Hand-over note after the visit to the welding rental yard

They rent complete MIG/MAG cells to steel fabricators and want a floor-standing six-axis arc welding robot arm. We would build 120 a year. Renters crash them, drag them between sheds and return them full of spatter and grinding dust.

What it must do:
- Reach 1,454 mm from the vertical axis to the wrist centre and carry 10 kg. The load's centre can be 75 mm out from the tool face and 50 mm off its axis.
- Turn through at least 300° on its foot, with the three big joints doing 150°/s or more.
- Repeat within ±0.1 mm.
- Weld inside frames without the torch cable catching on the work. Their air-cooled 350 A torches have a 16 mm cable and run 300 A at 60% duty.
- Carry its own wire feeder and a 15 kg S 300 spool (EN ISO 544).

What it must fit:
- Their floor plates: four M16 anchors on a 308 mm square.
- Tools to ISO 9409-1-50-4-M6.
- Our 380 V control cabinet, whose leads end in rectangular connectors of sizes 24 B and 10 B.

Rental life:
- No more than 220 kg with torch and feeder, without wire. It is lifted by one crane hook and must hang nearly upright.
- Driving a big joint into its end under full motor torque must do no harm. A run-on at full speed may cost only small parts.
- The yard's fitter must be able to change any position-memory battery without losing position, renew the wrist's wiring alone, and set a joint's zero again without measuring instruments.

Price: middle of the market. They compare quotes, but a week off hire hurts them more than a slightly dearer robot.

Our side: we are a robot builder with a machine shop. We have no gear grinder, and ten machines a month will not pay for hard tooling.

---

## Reach and the loads that follow

The shoulder stands 170 mm ahead of the waist axis. The lower arm is 614 mm long, and the wrist centre lies 640 mm ahead of the elbow and 200 mm above it. Stretched out, that gives 170 + 614 + √(640² + 200²) = 1,454 mm.

I estimate 39 kg for the lower arm, 24 kg for the elbow with the feeder, 11 kg for the forearm and 6 kg for the wrist. With the 10 kg load at full stretch, the shoulder holds 9.81 × (39×0.31 + 24×0.70 + 11×1.05 + 6×1.33 + 10×1.47) = 620 N m. The load's centre is √(190² + 50²) = 196 mm from the bend axis, so roll and bend each hold about 19 N m for it and 5 N m for the wrist.

## Where cables and motors go

| Choice | Alternative | Why it loses |
|---|---|---|
| Torch cable through roll and twist axes | Loop beside the wrist | Bent to three diameters, the loop is 96 mm across, beside a wrist only 112 mm wide |
| Elbow motor on its joint | Motor on the turret, with a parallel link | Saves 9 kg × 9.81 × 0.614 m = 54 N m of the shoulder's 690, and the link hinders folding |
| Twist motor in the forearm | Motor on the wrist | From cable way to the wrist's side is 47 mm; the motor is 60 mm square |
| Waist motor beside a hollow reducer | Motor on the axis | Eight cables and the gas hose would have to go round the outside |

The lower arm stands on one side only, so the shoulder and elbow motors stay reachable from the other.

## Six drives

All six motors are bought servos with brakes and absolute encoders. The "with ramp" column adds reaching full speed in 0.3 s; these are estimates, still to be tested.

| Axis | Reduction | Hold, N m | With ramp | Rated / peak | Speed, °/s |
|---|---|---|---|---|---|
| Waist | 3 × 35 | 0 | 1,020 | 490 / 1,225 | 169 |
| Shoulder | 129 | 620 | 1,350 | 690 / 1,500 | 169 |
| Elbow | 121 | 200 | 350 | 245 / 612 | 169 |
| Roll | 1.5 × 50 | 24 | 35 | 39 / 98 | 301 |
| Bend | 1.5 × 101 | 24 | 30 | 28 / 57 | 220 |
| Twist | about 48 | 5 | 16 | 15 / 27 | 743 |

The big joints have cycloidal reducers, whose own bearings carry the links. The wrist axes have strain wave units. The fastest motor is the twist's, at 5,970 rpm of its 6,500.

The twist drive enters the wrist as a shaft on the bend axis. Mitre gears and a spur pair then take it round the cable way to a hollow reducer.

## Iron below the elbow, aluminium above

At mid-length the lower arm is a box of about 124 × 53 mm with 7 mm walls and rounded corners, a section modulus near 55 cm³. Even the shoulder's full 1,500 N m gives only about 27 MPa there, and ductile iron yields at 220 or more. Stiffness decides, so the arm is iron.

| Pieces | Material | Process |
|---|---|---|
| Base, turret, lower arm | Ductile iron | Sand cast, milled |
| Elbow housing, forearm, wrist body, elbow and forearm covers | Aluminium A356 | Sand cast, milled |
| Twist housing | Aluminium 6061 | Milled |
| Four spur gears | 16MnCr5 | Turned, hobbed, case-hardened |
| Shafts, cable tube, trunnion, small sleeves and rings, waist and shoulder stops | Steel C45 | Turned |
| Cable liners, bell mouth, wire guide | Acetal | Turned |
| Feeder pad | Acetal | Laser-cut |
| Torch disc and bushes | Phenolic laminate | Turned |
| Tool flange, torch adapter, roll pulley | Aluminium 6061 | Turned, milled |
| Plates, boxes, brackets | Steel sheet | Laser-cut; bent where needed |
| Spool hood | Stainless steel 304 | Laser-cut, rolled |
| Roll drive's cover | Aluminium 5052 | Laser-cut |
| Battery board | FR4 | Etched, placed |

At 120 a year, sand patterns pay and dies do not. They ask for at least 1.5° of draft and 2 to 3 mm of stock on machined faces. A gear maker hones the spur gears' flanks, as we cannot grind them. The mitre gears, belts and the other pulleys are bought.

## Keeping the welding current out of the robot

Torch and feeder each stand on an insulating piece, and their screws sit in capped phenolic bushes. The live wire touches plastic from spool to feeder. The torch cable bends over a fixed acetal bell mouth of 40 mm radius, which puts the cable's centre on 48 mm. Its throat is 17 mm wide.

## Cables that turn with the joints

Eight cables and the gas hose share the waist's 40 mm liner. A loose loop in the base spreads the 167° of twist over 0.75 m. A conduit climbs the lower arm. At the roll axis, the wrist's leads roll round the shaft as a U, through ±190°. A latched coupling under the elbow cover lets the forearm's harness come out alone.

## Stops that can be thrown away

The waist's stop is a 20 mm pin in a polyurethane sleeve, pressed into the base. Peak torque puts 1,225 / 0.136 = 9 kN on it. The turret's lug strikes about 15 mm above the shank, which bends it to 172 MPa; normalised C45 yields at 305. Each shoulder stop is a polyurethane tyre on a steel sleeve. At the rear end the stretched arm's weight adds to the motor's torque, and the stop takes (1,500 + 620) / 0.126 = 17 kN. The elbow's stops take (612 + 200) / 0.099 = 8 kN. Whether the tyres bear this has to be worked out before release. A full-speed run-on is meant to spoil pin or sleeve, not the casting.

## Building it and looking after it

1. Turret with waist reducer and motor goes on the base; then cable tube and connector plate.
2. Shoulder drive, stops and lower arm.
3. Elbow, built on the bench with its two drives.
4. Roll shaft, forearm, wrist, trunnion, then wrist motors, belts and forearm covers.
5. Harness, elbow cover, feeder, spool holder and torch.

The battery sits on its own cover, which comes off with the robot's cables still plugged in. The cabinet stays switched on meanwhile, so the encoders keep their 5 V supply while the pack is changed. Its emergency stop is pressed first, which cuts the motors' supply and sets the brakes. Five axes take a 5 mm gauge in slots, the waist's gauge riding on a pin; the bend axis takes a 4 mm pin, under the right forearm cover. One M12 thread on the elbow housing takes the lifting eye, with the forearm raised by 45°. That thread is in cast aluminium, and its strength for 220 kg is still to be worked out and proof-loaded.

## Check against the note

| Target | Verdict |
|---|---|
| Reach 1,454 mm | Met |
| 10 kg, 75 mm out and 50 mm off axis | Met for holding, on the estimated masses: every axis is within its rating. Ramps to be tested |
| 300° on the foot; 150°/s | Met: 334°; 169°/s |
| Repeat within ±0.1 mm | To be tested |
| 16 mm torch cable clear of the work | Not yet met, and to be tested: it runs inside forearm and wrist, with 0.5 mm a side at the throat, but between them it arches more than 20 mm above the forearm's cheeks, where a frame can catch it. Before release the arch needs a smooth guard that leaves the bend axis its whole travel, tried inside a frame; the model still lacks this guard. A strap across the arch won't do: with the bend axis at −195°, the tool flange's edge stands 78 mm behind that axis and 98 mm above it, where the arch has its top at zero. To be worked out are the arch's height over the whole travel, and a guard beside it that still lets the wrist into a frame |
| 300 A at 60% duty | To be tested for heat |
| Feeder and S 300 spool on board | Met: 50 mm hub for the spool's 50.5 mm bore |
| Floor plate, tool face, cabinet connectors | Met: 18 mm holes on 308 mm; four M6 on a 50 mm circle; 24 B and 10 B |
| 220 kg | To be weighed; about 180 kg by estimate |
| Hangs nearly upright | To be tested; about 1° off by estimate |
| Ends under full torque; run-on | To be tested |
| Battery, wiring, zero | Met: pack on its own cover, harness on one coupling, gauge and pin |
| Spatter and dust | To be tested; joints have seals, and cast covers are bedded in sealant |
| Middle price | Not costed; castings and drives must be quoted first |

Weak spots still open:
- Shoulder and bend have little torque in hand; weigh the links and repeat the sums.
- A torch cable thicker than 17 mm will not fit.
- Leaning more than 30° at the wrist, the torch cable bends over the bell mouth's small lip; its life there is to be tested. The lip's radius is only 5 mm, so the 40 mm flare must first go further round.
- Roll, bend and twist have no hard stops and rely on software limits. An overrun in roll can tear the wrist's leads, so that axis needs a stop or a safety-rated limit.
- Heavy places in the iron castings and the elbow cover may hold small voids, so the first ones should be sectioned.

design.py (build123d, millimetres) builds the pieces and their assembly, and ends with product, the parts list, where each made piece names the folder of its shop programs. Its other words: bodies: what moves as one, the first standing still; joins: how the copies of a body hold; joints: a tree, each at 0 in the pose drawn; holds_by: the pair that keeps a setting, or hand, or load; couples: gears, screws, belts and cables; cables: drawn only; order: each copy with the way it comes from, and how far; show: about six seconds of the product at work; stands: false if it is held, hung or bolted down; mounted: what a wall, door or bench holds; yearly: how many are made in a year; spec: the ratings, loads, sizes and flows of such a product; drives: what moves each axis; tools: tool points with their payload. Part 1 of 6:

FILE: design.py
"""Six-axis hollow-wrist arc welding robot, 1,454 mm reach, 10 kg payload. The arm reaches toward -y."""
import math
from bisect import bisect
from collections import namedtuple
from functools import cache, partial
from itertools import accumulate

from build123d import *


# ---------------------------------------------------------------- axes
SHOULDER_AHEAD, SHOULDER_HEIGHT = 170, 459
LOWER_ARM, ELBOW_RISE, FOREARM, WRIST = 614, 200, 640, 115
AT_2 = Vector(0, -SHOULDER_AHEAD, SHOULDER_HEIGHT)  # origin of the lower arm
AT_3 = AT_2 + (0, 0, LOWER_ARM)  # origin of the elbow housing
AT_4 = AT_3 + (0, 0, ELBOW_RISE)
AT_5 = AT_4 + (0, -FOREARM, 0)  # origin of the forearm and the wrist
X, Y, Z = Vector(1, 0, 0), Vector(0, 1, 0), Vector(0, 0, 1)

# ---------------------------------------------------------------- shop sizes
DRAFT = 1.5  # degrees, on all castings
STOCK = 3  # on cast faces that are machined
LEAD_IN = 0.5
EDGE_BREAK = 0.3  # on cut edges that a hand meets
TIGHT, PIN_TIGHT = 0.01, 0.03  # on the diameter: bearing rings (k5, N6), and pins in reamed holes
PITCH = {2: 0.4, 3: 0.5, 4: 0.7, 5: 0.8, 6: 1, 8: 1.25, 10: 1.5, 12: 1.75, 14: 1, 20: 1.5, 32: 1.5, 36: 1.5, 50: 3}
CLEARANCE = {2: 2.4, 3: 3.4, 4: 4.5, 5: 5.5, 6: 6.6, 8: 9, 10: 11, 12: 13.5}
COUNTERBORE = {3: 6.5, 4: 8, 5: 10, 6: 11, 8: 15, 10: 18, 12: 20}
HEAD = {2: (3.8, 1.5), 3: (5.5, 2.5), 4: (7, 3), 5: (8.5, 4), 6: (10, 5), 8: (13, 6), 10: (16, 8), 12: (18, 10)}  # ISO 4762: head, key
UP = (Align.CENTER, Align.CENTER, Align.MIN)

# A set of screws: thread, length, what they clamp, and the seat of each head in the product (z toward the head).
# Cap screws are class 12.9. All screws but the earth screws go in with thread locker, plugs with thread sealant, and covers, twist housing, trunnion and the cases of reducers 5 and 6 are bedded in sealant on bare faces
Screws = namedtuple("Screws", "size length grip seats")


def along(way, at=(0, 0, 0), x=None):
    """A place at a point, with its z along a direction."""
    way = Vector(way).normalized()
    return Plane(Vector(at), x_dir=x or (Y if abs(way.X) > 0.99 else X - way * way.X), z_dir=way).location


def circle_of(place, diameter, count, start=0):
    return [place * Rot(0, 0, start + 360 * k / count) * Pos(diameter / 2, 0, 0) for k in range(count)]


def polar(radius, degrees):
    return radius * math.cos(math.radians(degrees)), radius * math.sin(math.radians(degrees))


def flipped(place, z=0):
    return place * Pos(0, 0, z) * Rot(180, 0, 0)


def arcs(circles, inset=0):
    """An outline drawn anticlockwise round circles (u, v, r) and their tangents; a negative r is a hollow. Gives centre, radius, start and end angle of each arc."""
    circles = [(u, v, r - inset) for u, v, r in circles]
    normals = [math.atan2(b[1] - a[1], b[0] - a[0]) - math.acos((a[2] - b[2]) / math.dist(a[:2], b[:2])) for a, b in zip(circles, circles[1:] + circles[:1])]
    return [((u, v), r, a, a + ((b - a) % math.tau if r > 0 else -((a - b) % math.tau))) for (u, v, r), a, b in zip(circles, normals[-1:] + normals, normals)]


def outline(circles, inset=0):
    """The face inside such an outline."""
    if len(circles) == 1:
        return Face(Wire.make_circle(circles[0][2] - inset, Plane(circles[0][:2])))
    runs = [[(u + r * math.cos(t), v + r * math.sin(t)) for t in (a, (a + b) / 2, b)] for (u, v), r, a, b in arcs(circles, inset)]
    return Face(Wire([edge for run, after in zip(runs, runs[1:] + runs[:1]) for edge in (Edge.make_three_point_arc(*run), Edge.make_line(run[2], after[0]))]))


def oblong(u0, u1, v0, v1, r):
    return [(u0 + r, v0 + r, r), (u1 - r, v0 + r, r), (u1 - r, v1 - r, r), (u0 + r, v1 - r, r)]


def mirrored(circles):
    return [(-u, v, r) for u, v, r in circles[::-1]]


def slab(plane, circles, height, draft=0, edge=0, inset=0):
    """An outline drawn out of a plane, with draft and a rounded far edge; a negative height goes the other way."""
    if height < 0:
        plane, circles = Plane(plane.origin, -plane.x_dir, -plane.z_dir), mirrored(circles)
    with BuildPart(mode=Mode.PRIVATE) as block:
        with BuildSketch(plane):
            add(outline(circles, inset))
        extrude(amount=abs(height), taper=draft)
        if edge:
            fillet(block.faces().sort_by(Axis(plane.origin, plane.z_dir))[-1].edges(), edge)
    return block.part.solid()


def wedge(circles, left, right, edge, inset=0):
    """An upright wall: an outline in y and z between two leaning faces, each given by two points (x, z) from the bottom up."""
    with BuildPart(mode=Mode.PRIVATE) as wall:
        with BuildSketch(Plane.YZ):
            add(outline(circles, inset))
        extrude(amount=200, both=True)
        for ((x0, z0), (x1, z1)), side in ((left, -1), (right, 1)):
            split(bisect_by=Plane((x0 - side * inset, 0, z0), z_dir=(side * (z1 - z0), 0, -side * (x1 - x0))), keep=Keep.BOTTOM)
        fillet([e for face in wall.faces() if abs(face.normal_at().X) > 0.9 for e in face.edges()], edge)
    return wall.part.solid()


def turned(profile, place=Location()):
    """A profile of (radius, z) turned about the z of a place."""
    with BuildPart(mode=Mode.PRIVATE) as round_piece:
        with BuildSketch(Plane.XZ):
            Polygon(*profile, align=None)
        revolve(axis=Axis.Z)
    return round_piece.part.solid().moved(place)


def broken(profile, size=LEAD_IN):
    """The same profile, drawn anticlockwise, with a chamfer on each square outside corner."""
    out = []
    for a, b, c in zip(profile[-1:] + profile, profile, profile[1:] + profile[:1]):
        before, after = Vector(b) - Vector(a), Vector(c) - Vector(b)
        if b[0] > 0 and before.cross(after).Z > 0 and abs(before.dot(after)) < 1e-9 and min(before.length, after.length) > 2 * size:
            out += [tuple(Vector(b) - before.normalized() * size)[:2], tuple(Vector(b) + after.normalized() * size)[:2]]
        else:
            out.append(b)
    return out


def tube(bore, outside, z0, z1):
    return [(bore / 2, z0), (outside / 2, z0), (outside / 2, z1), (bore / 2, z1)]


def blended(shape, radius):
    """Adds a shape to a casting, with a fillet where the two meet."""
    add(shape)
    fillet(edges(Select.NEW), radius)


def sink(places, diameter, depth, above=0):
    """Plain holes or round pockets, down the z of each place."""
    add([Solid.make_cylinder(diameter / 2, depth + above, Plane(p * Pos(0, 0, -depth))) for p in places], mode=Mode.SUBTRACT)


def seat(place, steps):
    """Bores of falling (diameter, depth) down the z of a place, each with a lead-in."""
    profile, top = [(0, 0)], 0
    for diameter, depth in steps:
        profile += [(diameter / 2 + LEAD_IN, -top), (diameter / 2, -top - LEAD_IN), (diameter / 2, -depth)]
        top = depth
    add(turned(profile + [(0, -top)], place), mode=Mode.SUBTRACT)


def seats_in(screws, home):
    """The screws' seats as a piece that stands at home sees them."""
    return [home.inverse() * place for place in screws.seats]


def thread_depths(screws):
    """How deep the thread and its core hole go."""
    thread = math.ceil(screws.length - screws.grip + 2 * PITCH[screws.size])
    return thread, thread + math.ceil(2 * PITCH[screws.size])


def clear_for(screws, home, sunk=0):
    """Clearance holes, with a counterbore that rises so far above the head's seat."""
    sink(seats_in(screws, home), CLEARANCE[screws.size], screws.grip)
    if sunk:
        sink(seats_in(screws, home), COUNTERBORE[screws.size], 0, sunk)


def tap_for(screws, home, through=0):
    """Tapped holes: blind ones end in the drill's point."""
    mouths, r = [p * Pos(0, 0, -screws.grip) for p in seats_in(screws, home)], screws.size / 2
    if through:
        return sink(mouths, screws.size, through)
    thread, drilled = thread_depths(screws)
    core = r - PITCH[screws.size] / 2
    hole = turned([(0, 0), (r, 0), (r, -thread), (core, -thread), (core, -drilled), (0, -drilled - core * math.tan(math.radians(20)))])
    add([hole.moved(p) for p in mouths], mode=Mode.SUBTRACT)


def reamed(place, diameter, depth):
    """A blind hole for a pin that goes so deep: reamer and drill run on past it."""
    r, core = diameter / 2, round(diameter - 0.2, 1) / 2
    add(turned([(0, 0), (r, 0), (r, -depth - 1), (core, -depth - 1), (core, -depth - 1.5), (0, -depth - 1.5 - core * math.tan(math.radians(20)))], place), mode=Mode.SUBTRACT)


def threads_of(screws, home, depth=None):
    """The same holes as a bought unit lists them."""
    ends = [((p * Pos(0, 0, -screws.grip)).position, (p * Pos(0, 0, -screws.grip - (depth or thread_depths(screws)[0]))).position) for p in seats_in(screws, home)]
    return [{"male": False, "d": screws.size, "pitch": PITCH[screws.size], "from": list(a), "to": list(b)} for a, b in ends]


def thread(male, d, z0, z1):
    return {"male": male, "d": d, "pitch": PITCH[d], "from": [0, 0, z0], "to": [0, 0, z1]}


# ---------------------------------------------------------------- lofted bodies
def section(x, y0, y1, z0, z1, n, mid, slope, side):
    """The outline across X at x: y0 to y1 wide at height mid, z0 to z1 high. n: 2 an ellipse, 3 full, 6 nearly square; (above, below) if they differ. Both halves lean in from mid by slope, the draft."""
    y, half, edges = (y0 + y1) / 2, (y1 - y0) / 2, []
    for high, power in zip((z1 - mid, z0 - mid), n if isinstance(n, tuple) else (n, n)):
        if abs(high) < 1e-6:
            edges.append(Edge.make_line((x, y1, mid), (x, y0, mid)))
            continue
        lean = min(slope * abs(high), 0.6 * half)
        turns = [k * math.pi / 400 for k in range(401)]
        rise = [abs(math.sin(t)) ** (2 / power) if 0 < k < 400 else 0 for k, t in enumerate(turns)]
        fine = [Vector(x, y + (half - lean * r) * math.copysign(abs(math.cos(t)) ** (2 / power), math.cos(t)), mid + high * r) for t, r in zip(turns, rise)]
        run = [0, *accumulate((b - a).length for a, b in zip(fine, fine[1:]))]
        spots = [(bisect(run, s := run[-1] * k / 12) - 1, s) for k in range(1, 12)]
        points = [fine[0], *(fine[i] + (fine[i + 1] - fine[i]) * ((s - run[i]) / (run[i + 1] - run[i])) for i, s in spots), fine[-1]]
        ways = [Vector(0, -lean, way * high).normalized() * (run[-1] / 12) for way in (1, -1)]
        edges.append(Edge.make_spline(points, ways, parameters=list(range(13)), scale=False))
    return Wire([edges[side < 0], Edge.make_line((x, y0, mid), (x, y1, mid))] if side else edges)


def rounded(s, depth, how):
    """Rows that close the end s over depth: a "dome", a barrel about "y" or "z" (which narrows at its tip, for draft), or "flat" with an edge of that radius."""
    x, y0, y1, z0, z1, n, mid = s
    y, out = (y0 + y1) / 2, []
    for f in (0.12, 0.2, 0.3, 0.4, 0.5, 0.6, 0.7, 0.8, 0.87, 0.93, 0.97, 0.99, 1):
        fy, fz = {"dome": (f, f), "y": (1, f), "z": (f, 1 - (1 - f) ** 4 * 1.3), "flat": (1, 1)}[how]
        edge = abs(depth) * (1 - f) * (how == "flat")
        out.append((x + depth * (1 - math.sqrt(1 - f * f)), y + (y0 - y) * fy + edge, y + (y1 - y) * fy - edge, mid + (z0 - mid) * fz + edge, mid + (z1 - mid) * fz - edge, n, mid))
    return out


def even(rows):
    """Rows at even steps, on curves that pass through the given ones and never overshoot them: a loft through uneven sections bulges."""
    flat = [(*r[:5], *(r[5] if isinstance(r[5], tuple) else (r[5], r[5])), r[6]) for r in rows]
    steps = [math.hypot(b[0] - a[0], max(abs(v - u) for u, v in zip(a[1:5], b[1:5]))) for a, b in zip(flat, flat[1:])]
    rates = [[(v - u) / h for u, v in zip(a, b)] for a, b, h in zip(flat, flat[1:], steps)]
    slopes = [rates[0], *([2 * p * q / (p + q) if p * q > 0 else 0 for p, q in zip(a, b)] for a, b in zip(rates, rates[1:])), rates[-1]]
    out, count = [], min(max(round(sum(steps) / 15), 20), 40)
    for i in range(count):
        s, k = i * sum(steps) / (count - 1), 0
        while k < len(steps) - 1 and s > steps[k]:
            s, k = s - steps[k], k + 1
        t, h = s / steps[k], steps[k]
        r = [(1 + 2 * t) * (1 - t) ** 2 * a + t * (1 - t) ** 2 * h * p + t * t * (3 - 2 * t) * b + t * t * (t - 1) * h * q for a, b, p, q in zip(flat[k], flat[k + 1], slopes[k], slopes[k + 1])]
        out.append((*r[:5], (r[5], r[6]), r[7]))
    return out


def laid(rows, wall, start, end, past):
    rows = [(*r[:5], r[5] if len(r) > 5 else 2.5, r[6] if len(r) > 6 else (r[3] + r[4]) / 2) for r in rows]
    if wall:
        slope = lambda k, i: (rows[min(k + 1, len(rows) - 1)][i] - rows[max(k - 1, 0)][i]) / (rows[min(k + 1, len(rows) - 1)][0] - rows[max(k - 1, 0)][0])
        rows = [(r[0], *(r[i] + wall * math.hypot(1, slope(k, i)) * (1 if i % 2 else -1) for i in range(1, 5)), *r[5:]) for k, r in enumerate(rows)]
    for way, how in ((1, start), (-1, end)):
        first, rest = (rows[0], rows[1:]) if way > 0 else (rows[-1], rows[-2::-1])
        first = (first[0] + way * (wall if how else -past * bool(wall)), *first[1:])
        rows = ((rounded(first, way * max(how[0] - wall, 1), how[1]) if how else [first]) + rest)[::way]
    return even(rows)


def body(rows, wall=0.0, start=None, end=None, side=0, past=1.0, draft=1.5, at=Plane.XY):
    """A smooth solid along X through rows (x, y0, y1, z0, z1, n, mid); n and mid may be left off; mid = z0 (a flat bottom) is for solid bodies with square or dome ends only.
    start, end: (depth, "dome", "y", "z" or "flat") closes that end inside the first or last x, round or with an edge radius, and the next row lies further in than depth; None cuts it square and leaves it open.
    With wall: the room inside, which runs past an open end. side: 1 or -1 gives only what lies above or below mid; a room then reaches 1 past it, so that a half shell is the one less the other. at: where X, Y and Z lie."""
    rows = [(*r[:6], r[6] - side * bool(wall)) for r in laid(rows, wall, start, end, past)]
    near = [(rows[max(k - 1, 0)], rows[min(k + 1, len(rows) - 1)]) for k in range(len(rows))]
    steep = [min(math.hypot(1, max(abs(b[1] - a[1]), abs(b[2] - a[2])) / (b[0] - a[0])), 4) for a, b in near]
    return Solid.make_loft([at * section(*r, math.tan(math.radians(draft)) * s, side) for r, s in zip(rows, steep)])


# ---------------------------------------------------------------- bought drives
# Cycloidal and strain wave units: z = 0 is the flange's back, z points to the output face.
Reducer = namedtuple("Reducer", "outside flange circle count screw body back nose output face out_circle out_count out_screw shaft bore end end_at end_circle")
REDUCER_1 = Reducer(222, 22, 204, 12, 8, 182, 30, 34, 150, 40, 115, 8, 12, 64, 54, 84, -42, 70)
REDUCER_2 = Reducer(190, 20, 175, 16, 8, 160, 26, 28, 135, 34, 96, 8, 12, 36, 0, 0, 0, 0)
REDUCER_3 = Reducer(145, 18, 133, 16, 6, 120, 22, 25, 104, 31, 80, 8, 8, 32, 0, 0, 0, 0)
REDUCER_4 = Reducer(115, 9, 102, 12, 4, 90, 27.5, 20, 76, 21, 57, 12, 4, 35, 29, 42, -33.5, 35.5)
REDUCER_5 = Reducer(90, 7, 84, 12, 3, 74, 12, 19, 62, 20, 46, 8, 4, 26, 0, 0, 19.5, 18)
REDUCER_6 = Reducer(95, 8, 84, 8, 3, 74, 25.5, 16, 62, 19, 46, 8, 4, 26, 21, 34, -31.5, 27.5)
# Servo motors with brake and encoder: z = 0 is the flange's face, z points along the shaft.
Motor = namedtuple("Motor", "frame flange stator length cap pilot pilot_high circle screw shaft shoulder shaft_long key key_long end_screw socket socket_high")
MOTOR_130 = Motor(130, 14, 128, 172, 92, 110, 6, 145, 8, 22, 15, 55, 6, 32, 6, 30, 30)
MOTOR_100 = Motor(100, 10, 98, 135, 80, 95, 3, 115, 8, 19, 8, 45, 6, 28, 6, 26, 24)
MOTOR_60 = Motor(60, 8, 130, 160, 56, 50, 3, 70, 5, 14, 5, 30, 5, 20, 5, 16, 8)
MOTOR_60_SHORT = Motor(60, 8, 84, 108, 56, 50, 3, 70, 4, 11, 3, 25, 4, 18, 0, 8, 5)
MOTOR_40 = Motor(40, 6, 84, 108, 38, 30, 2.5, 46, 4, 8, 2.5, 25, 0, 0, 0, 8, 5)
WRIST_MOTORS, SOCKET_APART = (MOTOR_40, MOTOR_60_SHORT), 16  # their two sockets stand on the end face: a rectangular one for power and brake, and an M8 for the encoder
POWER_PLUG, POWER_PLUG_HIGH, POWER_SHROUD, POWER_SHROUD_HIGH, POWER_FIXINGS = (22, 15), 8, (12, 9), 3, [(8.5, 4.5), (-8.5, -4.5)]
POWER_POLES, POWER_POLE_PITCH, POWER_PIN = (3, 2), 3.5, 1  # U, V, W, earth and the brake's pair
Gears = namedtuple("Gears", "module pinion wheel")
WAIST_GEARS, TWIST_GEARS = Gears(2, 24, 72), Gears(1, 29, 43)
# Round-tooth belts, 9 wide: back and land from the pitch line, half a tooth (along, deep), and the pulley's groove (depth, mouth, floor)
Teeth = namedtuple("Teeth", "pitch back land tooth groove")
HTD_3M, HTD_5M = Teeth(3, 0.8, 0.38, [(0.5, 1.1), (0.9, 0)], (1.3, 2, 1.6)), Teeth(5, 1.17, 0.57, [(0.6, 1.9), (1.1, 1.5), (1.5, 0)], (2.2, 3.6, 3.1))
Belt = namedtuple("Belt", "form teeth driver driven")
ROLL_BELT, BEND_BELT, TWIST_BELT = Belt(HTD_5M, 72, 24, 36), Belt(HTD_3M, 184, 20, 30), Belt(HTD_3M, 223, 24, 26)
BACKLASH = 0.04  # of the module, on each gear
CORD, GROOVE_WIDE, GROOVE_DEEP = 2, 2.7, 1.5  # O-rings of the grease rooms, squeezed by a quarter
RATIO_1, RATIO_2, RATIO_3, RATIO_4, RATIO_5, RATIO_6 = 35, 129, 121, 50, 100, 30


def apart(gears):
    return gears.module * (gears.pinion + gears.wheel) / 2


def pitch_radius(belt, teeth):
    return teeth * belt.form.pitch / math.tau


def belt_span(belt):
    """The distance of the pulleys that a belt sets."""
    free, step = (belt.teeth - (belt.driver + belt.driven) / 2) * belt.form.pitch, pitch_radius(belt, belt.driven - belt.driver)
    return (free + math.sqrt(free ** 2 - 8 * step ** 2)) / 4


# An axis stands at its zero when a gauge of this width drops into a slot on each side of the joint
ZERO_SLOT, ZERO_SLOT_LONG = 5, 8


def zero_slot(floor, degrees, at=(0, 0), reach=18):
    """From the open air in to a radius."""
    return [(at[0] + u, at[1] + v, ZERO_SLOT / 2) for u, v in (polar(floor + reach, degrees), polar(floor + ZERO_SLOT / 2, degrees))]


# ---------------------------------------------------------------- base, all of it
FOOT_HALF, FOOT_HIGH, FOOT_CORNER = 180, 20, 28
ANCHOR_HALF, ANCHOR_HOLE, ANCHOR_SPOT, ANCHOR_SEAT = 154, 18, 36, 18  # M16 anchors
BASE_DOWEL, BASE_DOWEL_AT = 8, [(ANCHOR_HALF, -110), (-ANCHOR_HALF, 110)]
BASE_RADIUS, BASE_HIGH, BASE_WALL, BASE_DECK = 162, 170, 7, 11
BASE_TOP, BASE_BOSS, BASE_UNDER, BASE_UNDER_BOSS = 172, 172, 150, 146
BASE_HAUNCH, BASE_UNDER_FACING = 280, 184  # the deck carries the robot's tilting moment, and thickens in a cone from this diameter to the boss under the reducer
TUNNEL_HALF, TUNNEL_HIGH, TUNNEL_END = 128, 114, 250
TUNNEL_MOUTH = oblong(-110, 110, 15, 98, 12)
AT_INLET, AT_GAS = (along(X, (TUNNEL_HALF - 1, 200, z)) for z in (38, 76))  # welding current and gas come in at the tunnel's side
INLET_FACING, INLET_FLOOR, INLET_WALL = oblong(AT_INLET.position.X, 152, 174, 226, 10), 22, 7
# The waist's stop is a pin in a polyurethane sleeve. It stands the drive's peak torque, 9 kN; a run-on at full speed bends it at 40 to 70 kN, and it is then driven out and renewed.
AT_STOP, STOP_BOSS, STOP_SHANK, STOP_BODY, STOP_HEAD, STOP_SLEEVE = Pos(0, 136, BASE_HIGH - 2), 44, (20, 35), (22, 22), (26, 2), 38
# The waist's spent grease comes down beside the cable tube into a gallery (diameter, depth) under the reducer, inside its O-ring, and leaves by the drain.
AT_DRAIN, DRAIN_RIB, DRAIN_FROM, DRAIN_GALLERY = along(-X, (4 - BASE_RADIUS, 0, 159)), 22, 32, (76, 2)
# One plate closes the whole mouth. The battery cover lies on it, and laps its window by 8 or more all round.
PLATE_OUTLINE, PLATE_THICK, PLATE_ROWS = oblong(-125, 125, 2, 113, 4), 4, (7.5, 106.5)
BATTERY_WINDOW, BATTERY_COVER = oblong(-109, -35, 19, 96, 4), oblong(-125, -27, 2, 113, 4)
TUBE_BORE, TUBE_OUTSIDE, TUBE_TOP, TUBE_FLANGE, TUBE_FLANGE_THICK, TUBE_GROOVE_AT = 44, 50, 286, 78, 6, 9
LINER_1, LINER_1_COLLAR, LINER_1_TIGHT, LINER_1_FLARE = 40, (TUBE_OUTSIDE, 3), 0.08, 2.5

# ---------------------------------------------------------------- turret
TURRET_FOOT, TURRET_WALL = 176, 6
SKIRT_RADIUS, SKIRT_TOP, DRUM_RADIUS, DECK = 168, 214, 156, 286
WAIST_SEAT, WAIST_HUB, GEAR_ROOM_TOP = 208, 115, 276
MOTOR_1_SEAT, MOTOR_1_TURN = 306, 55
MOTOR_1_AT = polar(apart(WAIST_GEARS), MOTOR_1_TURN)
DECK_BOSS, DECK_BOSS_TOP, DECK_SEAL, DECK_HOLE = 92, 295, (50, 72, 8), 52
DECK_GROMMET_DEEP, DECK_GROMMET_WALL, DECK_GROMMET_LIP, DECK_GROMMET_TIGHT = 5, 2, (55, 1), 0.4  # turns with the cables, and shuts the way down into the base
SHOULDER_BOSS, SHOULDER_FACE, SHOULDER_SEAT, MOTOR_2_SEAT = 106, -62, -42, 14
MOTOR_WALL = 26  # between motor and reducer, at the elbow too
COLUMN = [(-262, 120, 23), (-50, 120, 23), (-60, 422, 23), (-SHOULDER_AHEAD, SHOULDER_HEIGHT, SHOULDER_BOSS)]
COLUMN_LEFT, COLUMN_RIGHT = ((-73, 173), (-64.5, 565)), ((30, 173), (16.5, 565))
HUMP, HUMP_TOP, HUMP_DRAFT = [(-78, -116, 22), (-78, 20, 22), (-140, 20, 32), (-124, -72, 32)], 340, 3
STEP, STEP_TOP, STEP_FACE = oblong(-182, -60, -24, 128, 24), 272, -176
SOCKET_AT, SOCKET_RADIUS, SOCKET_TOP = (-180, -72), 31, 232
SOCKET = [(*SOCKET_AT, SOCKET_RADIUS), (-124, -68, SOCKET_RADIUS - 2)]
PAD, PAD_TOP, PAD_FACE = oblong(70, 170, -88, 88, 24), 304, 164
TAB, TAB_TOP = [(178, -84, 18), (130, -52, 26)], 192
HUMP_WINDOW = oblong(-24, 24, 294, 329, 8)
LIFT_HOLES, LIFT_BOSS, LIFT_THROUGH = [(-104, -68, HUMP_TOP), (128, -45, PAD_TOP)], (13, 20), 29  # for the M12 eyes of guide ropes; the robot hangs from the eye on its elbow
WELD_GLAND_AT, USER_HOLE_AT, USER_HOLE, USER_WAY = (100, 244), (48, 198), 16, 24
ELBOW_BUFFER_OUTSIDE, ELBOW_BUFFER_SLEEVE, ELBOW_BUFFER_GRIP = 26, 20, 16
# Each shoulder stop is a polyurethane tyre on a steel sleeve of the same length, whose spigot takes the shear and whose screw lies sunk in it. The arm's lug meets 18 of its 20 with a milled face.
# The tyre bears the drive's peak torque, 12 kN, and takes up 70 J; a run-on at full speed, 245 J, goes on to the sleeve, which is then renewed with its screw
BUFFER_OUTSIDE, BUFFER_LONG, BUFFER_SLEEVE, BUFFER_SPIGOT, BUFFER_GRIP, BUFFER_RADIUS = 44, 20, 26, (20, 8), 16.5, 126
BUFFER_BOSS, BUFFER_BOSS_END, TRACK_WIDE = 40, -20, 63  # the lug runs over two tracks that are milled level with the shoulder's face
# the lug that meets the base's pin at 168 degrees, its root, and the web between hub and column: outline and underside
WAIST_LUG = [(oblong(-9, 9, -162, -120, 4), 170), (oblong(-28, 28, -162, -120, 4), 195), (oblong(-72, 29, -162, -100, 4), WAIST_SEAT - STOCK)]
WAIST_WEB_TOP = 217
SHOULDER_RANGE, OVERRUN, LUG_FACES = (-90, 155), 2, (74, 97)  # the lug's rear and front face point at axis 2, and meet the tyres so many degrees past the range
TYRE_ANGLE, TRACK_STEP = math.degrees(math.asin(BUFFER_OUTSIDE / 2 / BUFFER_RADIUS)), 32
BUFFER_ANGLES = [face + end + way * (OVERRUN + TYRE_ANGLE) for face, end, way in zip(LUG_FACES, SHOULDER_RANGE, (-1, 1))]
TRACKS = [[(AT_2.Y + y, AT_2.Z + z) for y, z in (polar(BUFFER_RADIUS, angle + step * TRACK_STEP) for step in steps)] for angle, steps in zip(BUFFER_ANGLES, ((1, 0), (-2, -1, 0)))]  # each ends at its stop
TRACK_RUNS = [[(*point, TRACK_WIDE / 2) for point in run] for track in TRACKS for run in zip(track, track[1:])]

# ---------------------------------------------------------------- lower arm, from axis 2
# rows: height, outer and inner side, front and back, fullness, parting
ARM_ROWS = [(-82, -126, -69, -82, 82, 7, 0), (10, -129, -69, -82, 82, 7, 0), (70, -138, -74, -70, 84, 6, 0), (140, -151, -92, -52, 86, 5, 0), (220, -162, -108, -42, 86, 4.5, 0),
            (320, -166, -113, -38, 86, 4.5, 0), (410, -166, -109, -40, 84, 4.5, 0), (470, -163, -94, -48, 82, 5, 0), (520, -157, -80, -60, 78, 6, 0), (604, -144, -80, -72, 72, 7, 0), (686, -142, -80, -72, 72, 7, 0)]
ARM_WALL, ARM_HOLLOW = 7, (140, 476)
ARM_INNER_2, ARM_INNER_3, ARM_OUTER_2, ARM_OUTER_3 = -73, -84, -123, -139
SCOOP_2, SCOOP_3 = [(0, 0, 96), (16, 92, 32)], [(0, LOWER_ARM, 86), (14, 516, 30)]
ARM_FACE_2, ARM_FACE_3 = [(0, 0, 100)], [(0, LOWER_ARM, 90), (4, 520, 70)]
PILOT_DEEP, GREASE_WAY = 3, 6
ELBOW_BUFFER_AT = [polar(99, angle) for angle in (260, 291)]  # from axis 3, just past the ends of its range
CORE_HOLES, CORE_HOLE, CORE_PAD = [(20, 240), (20, 380)], 36, -130
LUG_TIP, RELIEF_FLOOR = SHOULDER_FACE - 2, SHOULDER_FACE - BUFFER_LONG - 2  # the lug runs 2 clear of the turret, and the arm of the stops
ARM_LUG, ARM_LUG_ENDS = oblong(-106, LUG_TIP + STOCK + 1, 106, 142, 6), (-22, 45)
RELIEF_INNER, RELIEF_OUTER, RELIEF_CORNER, RELIEF_SWEEP = 100, 160, 8.5, 48  # the way of each stop up to the lug: radii, and degrees from its face
HARNESS_PAD, HARNESS_PAD_FACE, HARNESS_PAD_HALF, HARNESS_Y = oblong(-178, -150, 214, 382, 8), -175, 42, 14

# ---------------------------------------------------------------- elbow housing, from axis 3
ELBOW_BOSS, ELBOW_FACE, ELBOW_SEAT, MOTOR_3_SEAT, MOTOR_3_TURN = 84, -74, -56, 30, 230
NECK, NECK_LEFT, NECK_RIGHT = [(0, 0, 80), (-38, 122, -30), (-94, 176, 24), (-236, 166, 24)], -40, 28
ELBOW_LUG, ELBOW_LUG_FACE = [(-12, 70, 15), (-12, 92, 15), (-72, 74, 18), (-146, 50, 14), (-60, 34, 16)], -70
ELBOW_REAR, MOTOR_4_SEAT, ROLL_SEAT, ELBOW_FRONT = -62, -101, -122, -274
MOTOR_4_X, MOTOR_4_SLIDE, NUT_PLATE_THICK = belt_span(ROLL_BELT), 2, 5  # the motor slides each way to tighten its belt
# rows: distance ahead of axis 3, bottom and top from axis 4, right and left side, fullness, parting
BARREL_ROWS = [(59, -74, 74, -73, 73, 2.2, 0), (100, -75, 75, -73, 69, 2.3, 0), (135, -75, 75, -72, 68, 2.4, 0), (215, -72, 72, -70, 64, 2.4, 0), (250, -66, 66, -66, 62, 2.2, 0), (277, -61, 61, -61, 60, 2, 0)]
GEAR_CASE = [(0, 0, 72), (MOTOR_4_X, 0, 62)]
ROLL_WHEEL_ROOM, ROLL_PINION_ROOM, ROLL_PINION_FLOOR = 120, 100, -91  # dry rooms: the reducer is a closed unit
BELT_ROOM = [(20, 0, 38), (MOTOR_4_X, 0, ROLL_PINION_ROOM / 2)]
ROLL_CHAMBER, ROLL_CHAMBER_ENDS = 108, (-138, -244)
ROLL_BEARING, ROLL_SEAL, ROLL_SHOULDER = (80, 100, 10), (80, 100, 10), -252
ROLL_ABUTMENT = 95  # bore of the shoulder, which bears on the 6816's outer ring alone
ROLL_COVER_THICK, ELBOW_WALL = 6, 7
BULGE, BULGE_FACE, BULGE_DEEP = [(-124, 152, 56), (-150, 208, 54), (-198, 208, 54), (-198, 184, 54)], -78, 104
BULGE_WALL, BULGE_EDGE, BULGE_DRAFT = 5, 44, 4
BULGE_SCREW_AT, BULGE_SCREW_SEAT = [(-244, 216), (-244, 176), (-106, 224), (-84, 178), (-160, 118)], 50
CONDUIT_WAY, CONDUIT_AT = Vector(-5, 7, -6).normalized(), Vector(-148, -98, 126)
MOTOR_LEAD_AT, MOTOR_LEAD_HOLE = (-140, 92), 30
LEAD_CLIP_AT, LEAD_CLIP_PAD = (-174, 236), oblong(-184, -164, 216, 262, 6)
COUPLING_AT, COUPLING_PAD, COUPLING = (-177, 162), oblong(-187, -167, 120, 183, 6), (18, 50, 16)  # the forearm's harness unplugs here
CHAMBER_WALL, CHAMBER_WINDOW = 6, oblong(-237, ROLL_CHAMBER_ENDS[0], ELBOW_RISE - 26, ELBOW_RISE + 26, 6)  # the wall guides the leads' loop, which is laid in through the window
EYE_AT, EYE_SPOT = (0, -152, 273), 30  # for an M12 swivel eye; with the forearm raised by 45 degrees it stands over the centre of gravity
EYE_THROUGH, ROLL_ZERO_ANGLE = EYE_AT[2] - ELBOW_RISE - ROLL_CHAMBER / 2 + 1, 300

# ---------------------------------------------------------------- forearm, from axis 5
FOREARM_SIDE = [(0, 0, 53), (238, -102, -110), (330, 6, 22), (330, 76, 22), (296, 11, 90)]
FOREARM_ROOT, ROOT_RADIUS, ROOT_THICK, ROOT_PILOT, ROOT_PAD = 352, 60, 20, 72, (14, 2)
ROOT_CIRCLE, ROOT_ANGLES = 96, (45, 135, 210, 240, 270, 300, 330)
FOREARM_HALF, FOREARM_DRAFT, CHEEK_INNER, CHEEK_FLOOR = 76, 2, 57, 65
FOREARM_RIM, FORK_HALF, FORK_END, CHANNEL, CHEEK_PAD = 12, 58.5, 112, 12, 82
ROOT_FRONT, ROOT_WAY = FOREARM_ROOT - ROOT_THICK + ROOT_PAD[1], oblong(-30, 30, -26, CHANNEL, 17)
MOTOR_FLOOR, MOTOR_HIGH, MOTOR_FRONT, MOTOR_FRONT_WALL, KEY_WAY = 17, 50, 204, 6, 14  # the key reaches the root's upper screws through the front wall
MOTOR_ROOM = [(MOTOR_FRONT + 4, MOTOR_FLOOR + 4, 4), (ROOT_FRONT - 4, MOTOR_FLOOR + 4, 4), (ROOT_FRONT - 6, 78, 6), (262, 78, 6), (MOTOR_FRONT + 4, 72, 4)]
# In each cheek one window takes a motor, and one lets a finger at the plugs of the other. Windows and floor are cored, and stand 3 clear of a motor wherever it slides
CHEEK_WINDOWS = {1: [oblong(MOTOR_FRONT, 258, 27, 73, 3), oblong(276, ROOT_FRONT, 20, 66, 4)], -1: [oblong(253.5, ROOT_FRONT, MOTOR_FLOOR, 83, 4), oblong(214, 249, 34, 65, 4)]}
LEAD_WAY, LEAD_WAY_AT = oblong(-6, 6, -14, 14, 5.5), 48.5  # in the floor of the motors' room, under their plugs
COVER_DEEP, COVER_EDGE, COVER_DRAFT, COVER_WALL, COVER_INSET = 22, 13, 5, 4, 3
COVER_SCREW_IN, COVER_SCREW_SEAT, COVER_NOTCH, BULGE_NOTCH = 7.5, 8, 8, 12
COVER_SCREW_NEAR = [(-45, 0), (46, -32), (146, -5), (246, 16), (330, -10), (318, 88), (214, 80), (118, 63), (22, 48)]
BELT_WIDE, PULLEY_AT, PULLEY_HUB, PULLEY_RIM, PULLEY_FACE, PULLEY_BORE = 9, 70, 7.5, 1.2, 10.3, 8
MOTOR_PLATE_THICK, MOTOR_SLACKEN, MOTOR_TIGHTEN = 4, 6, 1.5  # a motor slides forward until its belt lifts over the flanges
BEND_PLATE_FIXINGS, TWIST_PLATE_FIXINGS = [(38, 0), (-32, 0)], [(-47, -22), (-47, 22), (23, 40)]

# ---------------------------------------------------------------- wrist, from axis 5
WRIST_HALF, WRIST_DEEP_HALF, WRIST_CORNER = 56, 54, 12
EAR_RADIUS, EAR_INNER, EAR_BOSS_INNER, EAR_BOSSES = 49.5, 27, 18, {1: 41.5, -1: 28}
RING_TOP, RING_SPLIT, RING_BOTTOM, RING_BOSS, RING_BOSS_TOP = -50, -71, -91, 34, -38
# The torch cable bends over a fixed acetal bell mouth, on a radius of three diameters. Its throat is narrower than the turning liner, whose rim it hides
THROAT, FLARE_RADIUS, FLARE_ANGLE, FLARE_LIP, LINER_HOLE = 17, 40, 30, 5, 22
CABLE_GUIDE_OUTSIDE, CABLE_GUIDE_FLANGE, CABLE_GUIDE_HALF, CABLE_GUIDE_SPIGOT, CABLE_GUIDE_PITCH = 40, (64, 4), 15, 2.5, 55
BEND_SEAT, TWIST_SEAT, TWIST_ROOM_TOP, BEVEL_X = 37, -86, -45.5, -apart(TWIST_GEARS)
BEVEL_ROOM, BEVEL_FLOOR, BEVEL_TEETH, BEVEL_BACK, BEVEL_TOE, BEVEL_SHIM = 44, -23, 20, 21, -8.5, 0.5
TRUNNION_BEARING, SHAFT_BEARING, SMALL_BEARING = (60, 75, 7), (8, 22, 7), (8, 19, 6)
TRUNNION_LONG, TRUNNION_LIP, TRUNNION_NOSE, TRUNNION_PILOT, TRUNNION_STOP = 13, 65, (32, 21), 2, 70
HUB_HOLE, HUB_FLANGE, BEND_PILOT, BEND_PILOT_FLANGE = 28, 4, 34, (56, 2)
CARTRIDGE, CARTRIDGE_FLANGE, CARTRIDGE_GROOVE = 24, (28, 1.5), (-33, 5, 0.8)  # the twist pinion's sleeve; its groove: place, width, depth
TWIST_SEAL, SHAFT_SEAL = (20, 26, 4), (12, 18, 3)
KEY, KEY_LONG, KEY_SUNK, KEY_RISE, END_WASHER = 2, 10, 1.2, 1, (10, 1)  # DIN 6885 A on the 8 mm shafts
BEND_ZERO_AT, BEND_ZERO_HOLE, BEND_ZERO_DEEP = polar(44, 10), 4, 8  # at its zero a pin passes through the cheek into the ear
FLANGE_OUTSIDE, FLANGE_RIM, FLANGE_GAP = 100, 4, 1  # rim and cup run clear of the reducer's fixed case by this gap
FLANGE_TOP, FLANGE_CUP = TWIST_SEAT - REDUCER_6.flange - FLANGE_GAP, TWIST_SEAT - REDUCER_6.nose - FLANGE_GAP
ISO_CIRCLE, ISO_CENTRE, ISO_CENTRE_DEEP, ISO_DOWEL, ISO_DOWEL_ANGLE = 50, 31.5, 6, 6, 45  # ISO 9409-1-50-4-M6
INSULATOR_THICK, ADAPTER_OUTSIDE, ADAPTER_LONG, ADAPTER_EAR, TORCH_WAY = 4, 70, 36, 7, 20
# Each screw of adapter and feeder stands in a bush, so that no welding current reaches the robot: its stem goes on into the disc or pad, and its capped cup shuts in the head and a steel washer.
# These screws are done up to 3 N m, 2.5 kN: 31 MPa on the cup's floor, and the four hold the adapter down against 105 N m
BUSH_BORE, BUSH_OUTSIDE, BUSH_STEM, BUSH_FLOOR, BUSH_CUP = 6.2, 9, 9.5, 3, (12.5, 15.6, 14)  # cup: bore, outside, height
BUSH_WASHER, BUSH_CAP_LONG, BUSH_CAP_TIGHT = (6.4, 12, 1.6), 3, 0.4
BUSH_GRIP = BUSH_FLOOR + BUSH_WASHER[2]
DOWEL_LONG, DOWEL_DEEP, DOWEL_PLAY = 20, 8, 0.02  # bonded into the adapter, and a slip fit in the flange
MOUNT_OUTSIDE, MOUNT_LONG, BAND_LONG, CONE_LONG = 86, 28, 10, 64
NECK_TUBE, NECK_STRAIGHT, NECK_BEND, NECK_ANGLE, NOZZLE_LONG = 16, 110, 120, 22, 68

# ---------------------------------------------------------------- where the drives stand
AT_TURRET, AT_ARM, AT_ELBOW, AT_WRIST = Location(), Pos(AT_2), Pos(AT_3), Pos(AT_5)
AT_REDUCER_1 = along(-Z, (0, 0, WAIST_SEAT))
AT_REDUCER_2 = along(-X, AT_2 + X * SHOULDER_SEAT)
AT_REDUCER_3 = along(-X, AT_3 + X * ELBOW_SEAT)
AT_REDUCER_4 = along(-Y, AT_4 + Y * (ROLL_SEAT + REDUCER_4.flange))
AT_REDUCER_5 = along(X, AT_5 + X * BEND_SEAT) * Rot(0, 0, 180 / REDUCER_5.count)
AT_REDUCER_6 = along(-Z, AT_5 + Z * TWIST_SEAT)
AT_MOTOR_1 = Rot(0, 0, MOTOR_1_TURN) * along(-Z, (apart(WAIST_GEARS), 0, MOTOR_1_SEAT), Y)
AT_MOTOR_2 = along(-X, AT_2 + X * MOTOR_2_SEAT)
AT_MOTOR_3 = along(-X, AT_3 + X * MOTOR_3_SEAT) * Rot(0, 0, MOTOR_3_TURN)
AT_MOTOR_4 = along(Y, AT_4 + (MOTOR_4_X, MOTOR_4_SEAT, 0), -Z)
MOTOR_5_Y, MOTOR_6_Y = (math.sqrt(belt_span(belt) ** 2 - MOTOR_HIGH ** 2) for belt in (BEND_BELT, TWIST_BELT))
AT_MOTOR_5 = along(X, AT_5 + (CHEEK_FLOOR, MOTOR_5_Y, MOTOR_HIGH), -Y)
AT_MOTOR_6 = along(-X, AT_5 + (-CHEEK_FLOOR, MOTOR_6_Y, MOTOR_HIGH), Y)

# ---------------------------------------------------------------- covers, brackets and fittings
SHEET, SHEET_RADIUS = 3, 3
BOX_AT, BOX_WIDE, BOX_HIGH, BOX_DEEP = (52, 170), 120, 96, 52
LID_LIP, BOX_FIXINGS, STRIP_AT = 16, [(-28, 16), (-28, 32), (28, 16), (28, 32)], (0, -18)
AT_BOX = along(-X, (STEP_FACE, *BOX_AT), -Y)
AT_OUTLET = AT_BOX * along(-X, (-BOX_WIDE / 2, 20, 20))  # the user's cable leaves to the rear, well above the base's tunnel
AT_PLATE = along(Y, (0, TUNNEL_END, 0), -X)
AT_BATTERY_COVER = AT_PLATE * Pos(0, 0, PLATE_THICK)
# Rectangular connectors of sizes 24 B and 10 B: place in the plate, pitch of the screws, and fields of pins (place, diameter, pitches, counts)
Connector = namedtuple("Connector", "at pitch pins")
POWER_CONNECTOR, SIGNAL_CONNECTOR = Connector((46.5, 80), 130, [(-22, 4, (14.7, 7.5), (3, 4)), (22, 2.5, (7.3, 7), (6, 4))]), Connector((70, 34), 83, [(0, 1.6, (6, 4.6), (7, 6))])
CONNECTORS, PLUG_WIDE, PLUG_PITCH, PLUG_FLANGE, PLUG_HOLE = (POWER_CONNECTOR, SIGNAL_CONNECTOR), 43, 32, 4.5, 36
EARTH_AT, GAS_THREAD, GAS_HOSE = (-15, 30), 14, 6
BATTERY_AT, BOARD_AT, BOARD_SIZE, BOARD_PITCH, BOARD_LIFT = (-72, 35), (-72, 73), (56, 40), (48, 32), 8  # on their own cover
CONDUIT, FITTING_THREAD, FITTING_LONG, GLAND_THREAD, WELD_CABLE, TORCH_CABLE = 28.5, 32, 34, 20, 13, 16
GUARD_HIGH, GUARD_HALF, GUARD_FOOT, GUARD_LONG, SADDLE_AT, SADDLE_HALF, SADDLE_HIGH = 38, 25, 41, 104, 70, 34, 18
AT_GUARD = along(-X, AT_2 + (HARNESS_PAD_FACE, HARNESS_Y, 298), Y)
AT_SADDLES = [AT_GUARD * Pos(0, way * SADDLE_AT, 0) for way in (1, -1)]
AT_CLIP, CLIP_HALF, LEAD_BUNDLE = AT_GUARD * Pos(0, 0, GUARD_HIGH), 13, 11
AT_ROLL_COVER = along(Y, AT_4 + Y * ELBOW_REAR, -X)
LINER_4, LINER_4_FLANGE, LINER_6, LINER_6_COLLAR = (22, 27, 92), (48, 3), (17.5, TWIST_SEAL[0], RING_BOSS_TOP - CABLE_GUIDE_SPIGOT - 0.5), (38, 2)  # bore, outside, reach
ROLL_SHAFT, ROLL_FLANGE, ROLL_FOOT = (66, 76), (112, 12), 8
# The wrist's leads lie round the shaft as a U, which rolls at half the shaft's speed: one leg is fixed in the rear lane, the other is clipped to the shaft in the front lane and goes in at its window.
# The U keeps a radius of 36, eight diameters, through the whole range. Lanes are measured from the shaft's foot, and angles from the cover's side downward
LOOP_RADIUS, LOOP_LANES, LOOP_CROWN, LOOP_TURNS_AT = 46, (13, 100), 52, 140
ROLL_WINDOW, ROLL_WINDOW_ANGLE, ROLL_FLAT, ROLL_TRIM = (34, 22), -52, 37, 1.5
P_CLIP_WIDE, P_CLIP_THICK, P_CLIP_FOOT = 12, 1.5, 12
ROLL_PILOT, ROLL_DOWEL, ROLL_DOWEL_HEAD, ROLL_DOWEL_LONG = 46, 4, 5, 12  # the pilot centres the shaft on its reducer, and a diamond pin, its lands across the radius, clocks it
AT_ROLL_SHAFT = AT_REDUCER_4 * Pos(0, 0, REDUCER_4.face) * Rot(0, 0, 180)
AT_ROLL_DOWEL = AT_ROLL_SHAFT * Pos(REDUCER_4.out_circle / 2, 0, 0)
AT_SHAFT_CLIP = AT_ROLL_SHAFT * along(X, (ROLL_FLAT, 0, LOOP_LANES[1]), Z)
ROLL_SHAFT_LONG = ROLL_SEAT + REDUCER_4.flange - REDUCER_4.face + FOREARM - FOREARM_ROOT
SHELF_THICK, SHELF_HALF, SHELF_TOP, SHELF_DROP, SHELF_LONG = 5, 45, -46, -88, 216  # from axis 4
AT_SHELF = along(Y, AT_4 + Y * (ELBOW_REAR + ROLL_COVER_THICK), -X)
FEEDER_LONG, FEEDER_WIDE, FEEDER_HIGH, FEEDER_FOOT, FEEDER_BACK, FEEDER_PITCH = 150, 56, 112, 5, 80, (74, 128)
FEEDER_PAD = 5  # the feeder carries the welding current, and stands insulated
AT_FEEDER = Pos(AT_4 + (0, FEEDER_BACK, SHELF_DROP + SHELF_THICK + FEEDER_PAD))
AT_FEEDER_PAD = AT_FEEDER * Pos(0, 0, -FEEDER_PAD)
SPOOL_AT, SPOOL_THICK, SPOOL_INNER = (225, 312), 6, 196
SPOOL_WIDE, SPOOL_HUB, SPOOL_PIN, SPOOL_PIN_AT = 103, 50, (9.5, 14), 44.5  # for an S 300 spool to EN ISO 544: bore 50.5, driving hole 10
SPOOL_ARM = [(-62, 232, 14), (225, 292, 50), (362, 420, 13), (362, 470, 13), (213, 440, 13), (130, 340, -40), (-62, 284, 14)]
HOOD_SEAT, HOOD_FLAT, HOOD_RADIUS, HOOD_ANGLES, HOOD_X, HOOD_THICK = 478, 50, 145, (55, 32), (192, 312), 2
GUIDE_AT, GUIDE_SEAT, GUIDE_LONG, GUIDE_OUTSIDE, GUIDE_FLANGE, GUIDE_BORE, WIRE_CONDUIT = (255, 350), 505, 88, 18, (46, 5), 8, 10
GUIDE_NOSE, GUIDE_MOUTH = 14, 14  # the wire is live back to the spool, and touches only plastic: the nose lines the ledge's hole
AT_SPOOL_ARM = along(X, (PAD_FACE, 0, 0))
AT_SPINDLE = along(X, (PAD_FACE + SPOOL_THICK, *SPOOL_AT))
SPOOL_SEAT = SPOOL_INNER - PAD_FACE - SPOOL_THICK
AT_GUIDE = Pos(*GUIDE_AT, GUIDE_SEAT)
ZERO_PIN, ZERO_PIN_LONG = 10, 70  # carries the gauge of axis 1, whose blade drops into the slot in the base's rim

# ---------------------------------------------------------------- where the turning parts stand
WAIST_WHEEL_WIDE, WAIST_WHEEL_WEB, WAIST_WHEEL_BORE, WAIST_PINION_WIDE, WAIST_PINION_HUB = 19, 10, 56, 20, (36, 40)
ROLL_WHEEL_WIDE, ROLL_WHEEL_WEB, ROLL_WHEEL_DISH, ROLL_PINION_HUB = 11, 5, 44, 26

TWIST_WHEEL_WIDE, TWIST_WHEEL_PILOT, TWIST_PINION_AT, TWIST_PINION_WIDE, COLLAR, FLAT = 7, 2, -57.5, 9, 11, 0.5
AT_WAIST_WHEEL = flipped(AT_REDUCER_1, REDUCER_1.end_at)
AT_ROLL_WHEEL = flipped(AT_REDUCER_4, REDUCER_4.end_at)
AT_TWIST_INPUT = AT_REDUCER_6 * Rot(0, 0, 180 / TWIST_GEARS.wheel)
AT_TWIST_WHEEL = flipped(AT_TWIST_INPUT, REDUCER_6.end_at)
AT_ROTOR_1 = AT_MOTOR_1 * Rot(0, 0, 180 / WAIST_GEARS.pinion)
AT_ROTOR_3 = AT_MOTOR_3 * Rot(0, 0, -MOTOR_3_TURN)
AT_WAIST_PINION = flipped(AT_ROTOR_1, MOTOR_130.shaft_long)
AT_ROLL_PINION = AT_MOTOR_4 * Pos(0, 0, MOTOR_60.shoulder)
AT_TWIST_PINION = along(Z, AT_5 + X * BEVEL_X, -X)  # z = 0 at the bevel gears' apex
AT_TWIST_SHAFT = along(X, AT_5 + X * BEVEL_X, -Z) * Rot(0, 0, 180 / BEVEL_TEETH)
AT_TRUNNION = along(-X, AT_5 - X * WRIST_HALF)
AT_BEND_HUB = AT_REDUCER_5 * Pos(0, 0, REDUCER_5.end_at)
AT_BEND_PILOT = along(X, AT_5 + X * CHEEK_FLOOR)
AT_NUT_PLATE = AT_MOTOR_4 * Pos(0, 0, ROLL_PINION_FLOOR - MOTOR_4_SEAT)
AT_CABLE_GUIDE = Pos(AT_5 + Z * RING_BOSS_TOP)
AT_FLANGE = along(-Z, AT_5 - Z * WRIST)  # z = 0 is the tool face
AT_ADAPTER = AT_FLANGE * Pos(0, 0, INSULATOR_THICK)
AT_MOUNT = AT_ADAPTER * Pos(0, 0, ADAPTER_LONG)
AT_COVERS = {way: Pos(AT_5 + X * way * FOREARM_HALF) for way in (1, -1)}
WASHER_THICK = 3


# ---------------------------------------------------------------- screws
def spread(place, points, z=0):
    return [place * Pos(u, v, z) for u, v in points]


def corners(u, v, at=(0, 0)):
    return [(at[0] + a * u / 2, at[1] + b * v / 2) for a, b in ((1, 1), (-1, 1), (-1, -1), (1, -1))]


def case_screws(unit, place, length):
    return Screws(unit.screw, length, unit.flange, circle_of(place * Pos(0, 0, unit.flange), unit.circle, unit.count, 180 / unit.count))


def output_screws(unit, place, length, grip):
    return Screws(unit.out_screw, length, grip, circle_of(place * Pos(0, 0, unit.face + grip), unit.out_circle, unit.out_count, 180 / unit.out_count))


def motor_screws(motor, place, length):
    return Screws(motor.screw, length, motor.flange, circle_of(flipped(place, -motor.flange), motor.circle, 4, 45))


def end_screw(motor, place, length, grip):
    return Screws(motor.end_screw, length, grip, [place * Pos(0, 0, motor.shaft_long + grip)])


def on_rim(point):
    """The nearest point of the line on which the forearm covers' screws stand."""
    near = outline(FOREARM_SIDE, COVER_SCREW_IN).outer_wire().closest_points(Vertex(*point, 0))[0]
    return round(near.X, 1), round(near.Y, 1)


WAIST_CASE, WAIST_OUTPUT = case_screws(REDUCER_1, AT_REDUCER_1, 35), output_screws(REDUCER_1, AT_REDUCER_1, 35, WAIST_SEAT - REDUCER_1.face - BASE_UNDER)
SHOULDER_CASE, SHOULDER_OUTPUT = case_screws(REDUCER_2, AT_REDUCER_2, 35), output_screws(REDUCER_2, AT_REDUCER_2, 50, 31)
ELBOW_CASE, ELBOW_OUTPUT = case_screws(REDUCER_3, AT_REDUCER_3, 30), output_screws(REDUCER_3, AT_REDUCER_3, 50, 38)
ROLL_CASE = Screws(4, 16, REDUCER_4.flange, circle_of(flipped(AT_REDUCER_4), REDUCER_4.circle, REDUCER_4.count, 180 / REDUCER_4.count))
ROLL_OUTPUT = output_screws(REDUCER_4, AT_REDUCER_4, 12, ROLL_FOOT - 1)
BEND_CASE, BEND_OUTPUT = case_screws(REDUCER_5, AT_REDUCER_5, 12), output_screws(REDUCER_5, AT_REDUCER_5, 16, CHEEK_FLOOR - CHEEK_INNER + BEND_PILOT_FLANGE[1])
TWIST_CASE, TWIST_OUTPUT = case_screws(REDUCER_6, AT_REDUCER_6, 14), output_screws(REDUCER_6, AT_REDUCER_6, 12, 5)
MOTOR_1_SCREWS, MOTOR_2_SCREWS = motor_screws(MOTOR_130, AT_MOTOR_1, 30), motor_screws(MOTOR_130, AT_MOTOR_2, 30)
MOTOR_3_SCREWS = motor_screws(MOTOR_100, AT_MOTOR_3, 25)
MOTOR_4_SCREWS = motor_screws(MOTOR_60, AT_MOTOR_4, 25)._replace(grip=MOTOR_60.flange + ROLL_PINION_FLOOR - MOTOR_4_SEAT)
MOTOR_5_SCREWS, MOTOR_6_SCREWS = Screws(4, 10, MOTOR_PLATE_THICK, circle_of(AT_MOTOR_5 * Pos(0, 0, MOTOR_PLATE_THICK), MOTOR_40.circle, 2, 45)), motor_screws(MOTOR_60_SHORT, AT_MOTOR_6, 12)
PLATE_5_SCREWS, PLATE_6_SCREWS = (Screws(4, 10, MOTOR_PLATE_THICK, spread(place, points, MOTOR_PLATE_THICK)) for place, points in ((AT_MOTOR_5, BEND_PLATE_FIXINGS), (AT_MOTOR_6, TWIST_PLATE_FIXINGS)))
END_SCREW_1, END_SCREW_2 = end_screw(MOTOR_130, AT_MOTOR_1, 16, WASHER_THICK + 1), end_screw(MOTOR_130, AT_MOTOR_2, 35, 23)
END_SCREW_3, END_SCREW_4 = end_screw(MOTOR_100, AT_MOTOR_3, 35, 23), end_screw(MOTOR_60, AT_MOTOR_4, 12, 2)
WAIST_WHEEL_SCREWS = Screws(5, 16, WAIST_WHEEL_WEB, circle_of(AT_WAIST_WHEEL * Pos(0, 0, WAIST_WHEEL_WEB), REDUCER_1.end_circle, 6))
ROLL_WHEEL_SCREWS = Screws(3, 8, ROLL_WHEEL_WEB, circle_of(AT_ROLL_WHEEL * Pos(0, 0, ROLL_WHEEL_WEB), REDUCER_4.end_circle, 6))
TWIST_WHEEL_SCREWS = Screws(3, 8, TWIST_WHEEL_WIDE - TWIST_WHEEL_PILOT, circle_of(AT_TWIST_WHEEL * Pos(0, 0, TWIST_WHEEL_WIDE - TWIST_WHEEL_PILOT), REDUCER_6.end_circle, 6))
BEND_HUB_SCREWS = Screws(3, 8, HUB_FLANGE, circle_of(AT_BEND_HUB * Pos(0, 0, HUB_FLANGE), REDUCER_5.end_circle, 3, 60))
TRUNNION_SCREWS = Screws(4, 16, 8.5, circle_of(AT_TRUNNION * Pos(0, 0, 8.5), 51, 4, 45))
SHAFT_TIP = BEVEL_TOE - 0.3  # the shafts end short of the gears' faces, so that each end screw draws gear, rings and spacer against the collar
PINION_END_SCREW, SHAFT_END_SCREW = (Screws(3, 8, BEVEL_TOE + END_WASHER[1] - SHAFT_TIP, [place * Pos(0, 0, BEVEL_TOE + END_WASHER[1])]) for place in (AT_TWIST_PINION, AT_TWIST_SHAFT))
CARTRIDGE_HOLE = along(-X, (-WRIST_HALF, 0, CARTRIDGE_GROOVE[0]))
CARTRIDGE_SCREW = Screws(4, 8, 0, [AT_WRIST * CARTRIDGE_HOLE * Pos(0, 0, 8 + CARTRIDGE / 2 - CARTRIDGE_GROOVE[2] - BEVEL_X - WRIST_HALF)])  # stands in the sleeve's groove, against the mitre gear's thrust
RING_SCREWS = Screws(5, 25, 14, spread(along(-Z, AT_5 + Z * RING_SPLIT), corners(86, 84), 14))
CABLE_GUIDE_SCREWS = Screws(3, 8, CABLE_GUIDE_FLANGE[1], circle_of(AT_CABLE_GUIDE * Pos(0, 0, CABLE_GUIDE_FLANGE[1]), CABLE_GUIDE_PITCH, 2, 90))
ROOT_SCREWS = Screws(6, 30, ROOT_THICK, spread(along(-Y, AT_5 + Y * (FOREARM_ROOT - ROOT_THICK)), [polar(ROOT_CIRCLE / 2, angle) for angle in ROOT_ANGLES]))
AT_TUBE = Pos(0, 0, BASE_UNDER)
TUBE_SCREWS = Screws(5, 14, TUBE_FLANGE_THICK, circle_of(flipped(AT_TUBE, -TUBE_FLANGE_THICK), 65, 3))
PLATE_SCREWS, BATTERY_COVER_SCREWS = (Screws(5, length, grip, spread(AT_PLATE, [(x, z) for x in row for z in PLATE_ROWS], grip)) for length, grip, row in ((12, PLATE_THICK, (-21, 45, 112)), (16, 2 * PLATE_THICK, (-112, -43))))
LUG_THICK, LOCK_WASHER = 0.8, (4.3, 8, 1.2)
AT_LUGS = flipped(AT_PLATE * Pos(*EARTH_AT)), along(-Z, (0, REDUCER_1.out_circle / 2, BASE_UNDER), Y)  # earth of the plate and of the base, on bare metal
PLATE_EARTH, BASE_EARTH = (Screws(4, length, LUG_THICK + LOCK_WASHER[2], [place * Pos(0, 0, LUG_THICK + LOCK_WASHER[2])]) for place, length in zip(AT_LUGS, (6, 8)))
PLUG_SCREWS = Screws(4, 8, PLUG_FLANGE, spread(AT_PLATE, [p for plug in CONNECTORS for p in corners(plug.pitch, PLUG_PITCH, plug.at)], PLATE_THICK + PLUG_FLANGE))
AT_BATTERY, AT_BOARD = flipped(AT_BATTERY_COVER * Pos(*BATTERY_AT)), flipped(AT_BATTERY_COVER * Pos(*BOARD_AT), -BOARD_LIFT)
BATTERY_SCREWS = Screws(3, 6, 3, spread(AT_BATTERY, [(-31.5, 0), (31.5, 0)], 3))
BOARD_SCREWS = Screws(3, 6, 1.6, spread(AT_BOARD, corners(*BOARD_PITCH), 1.6))
BOX_SCREWS = Screws(5, 12, SHEET, spread(AT_BOX, BOX_FIXINGS, SHEET))
AT_LID = AT_BOX * Pos(0, 0, BOX_DEEP + SHEET_RADIUS)
LID_SCREWS = [Screws(3, 6, SHEET, [AT_BOX * along(X * way, (way * (BOX_WIDE / 2 + SHEET), v, BOX_DEEP - 9)) for v in (-30, 30)]) for way in (1, -1)]
COVER_SCREWS = {way: Screws(4, 16, COVER_SCREW_SEAT, [along(X * way, AT_5 + (way * (FOREARM_HALF + COVER_SCREW_SEAT), *on_rim(p))) for p in COVER_SCREW_NEAR]) for way in (1, -1)}
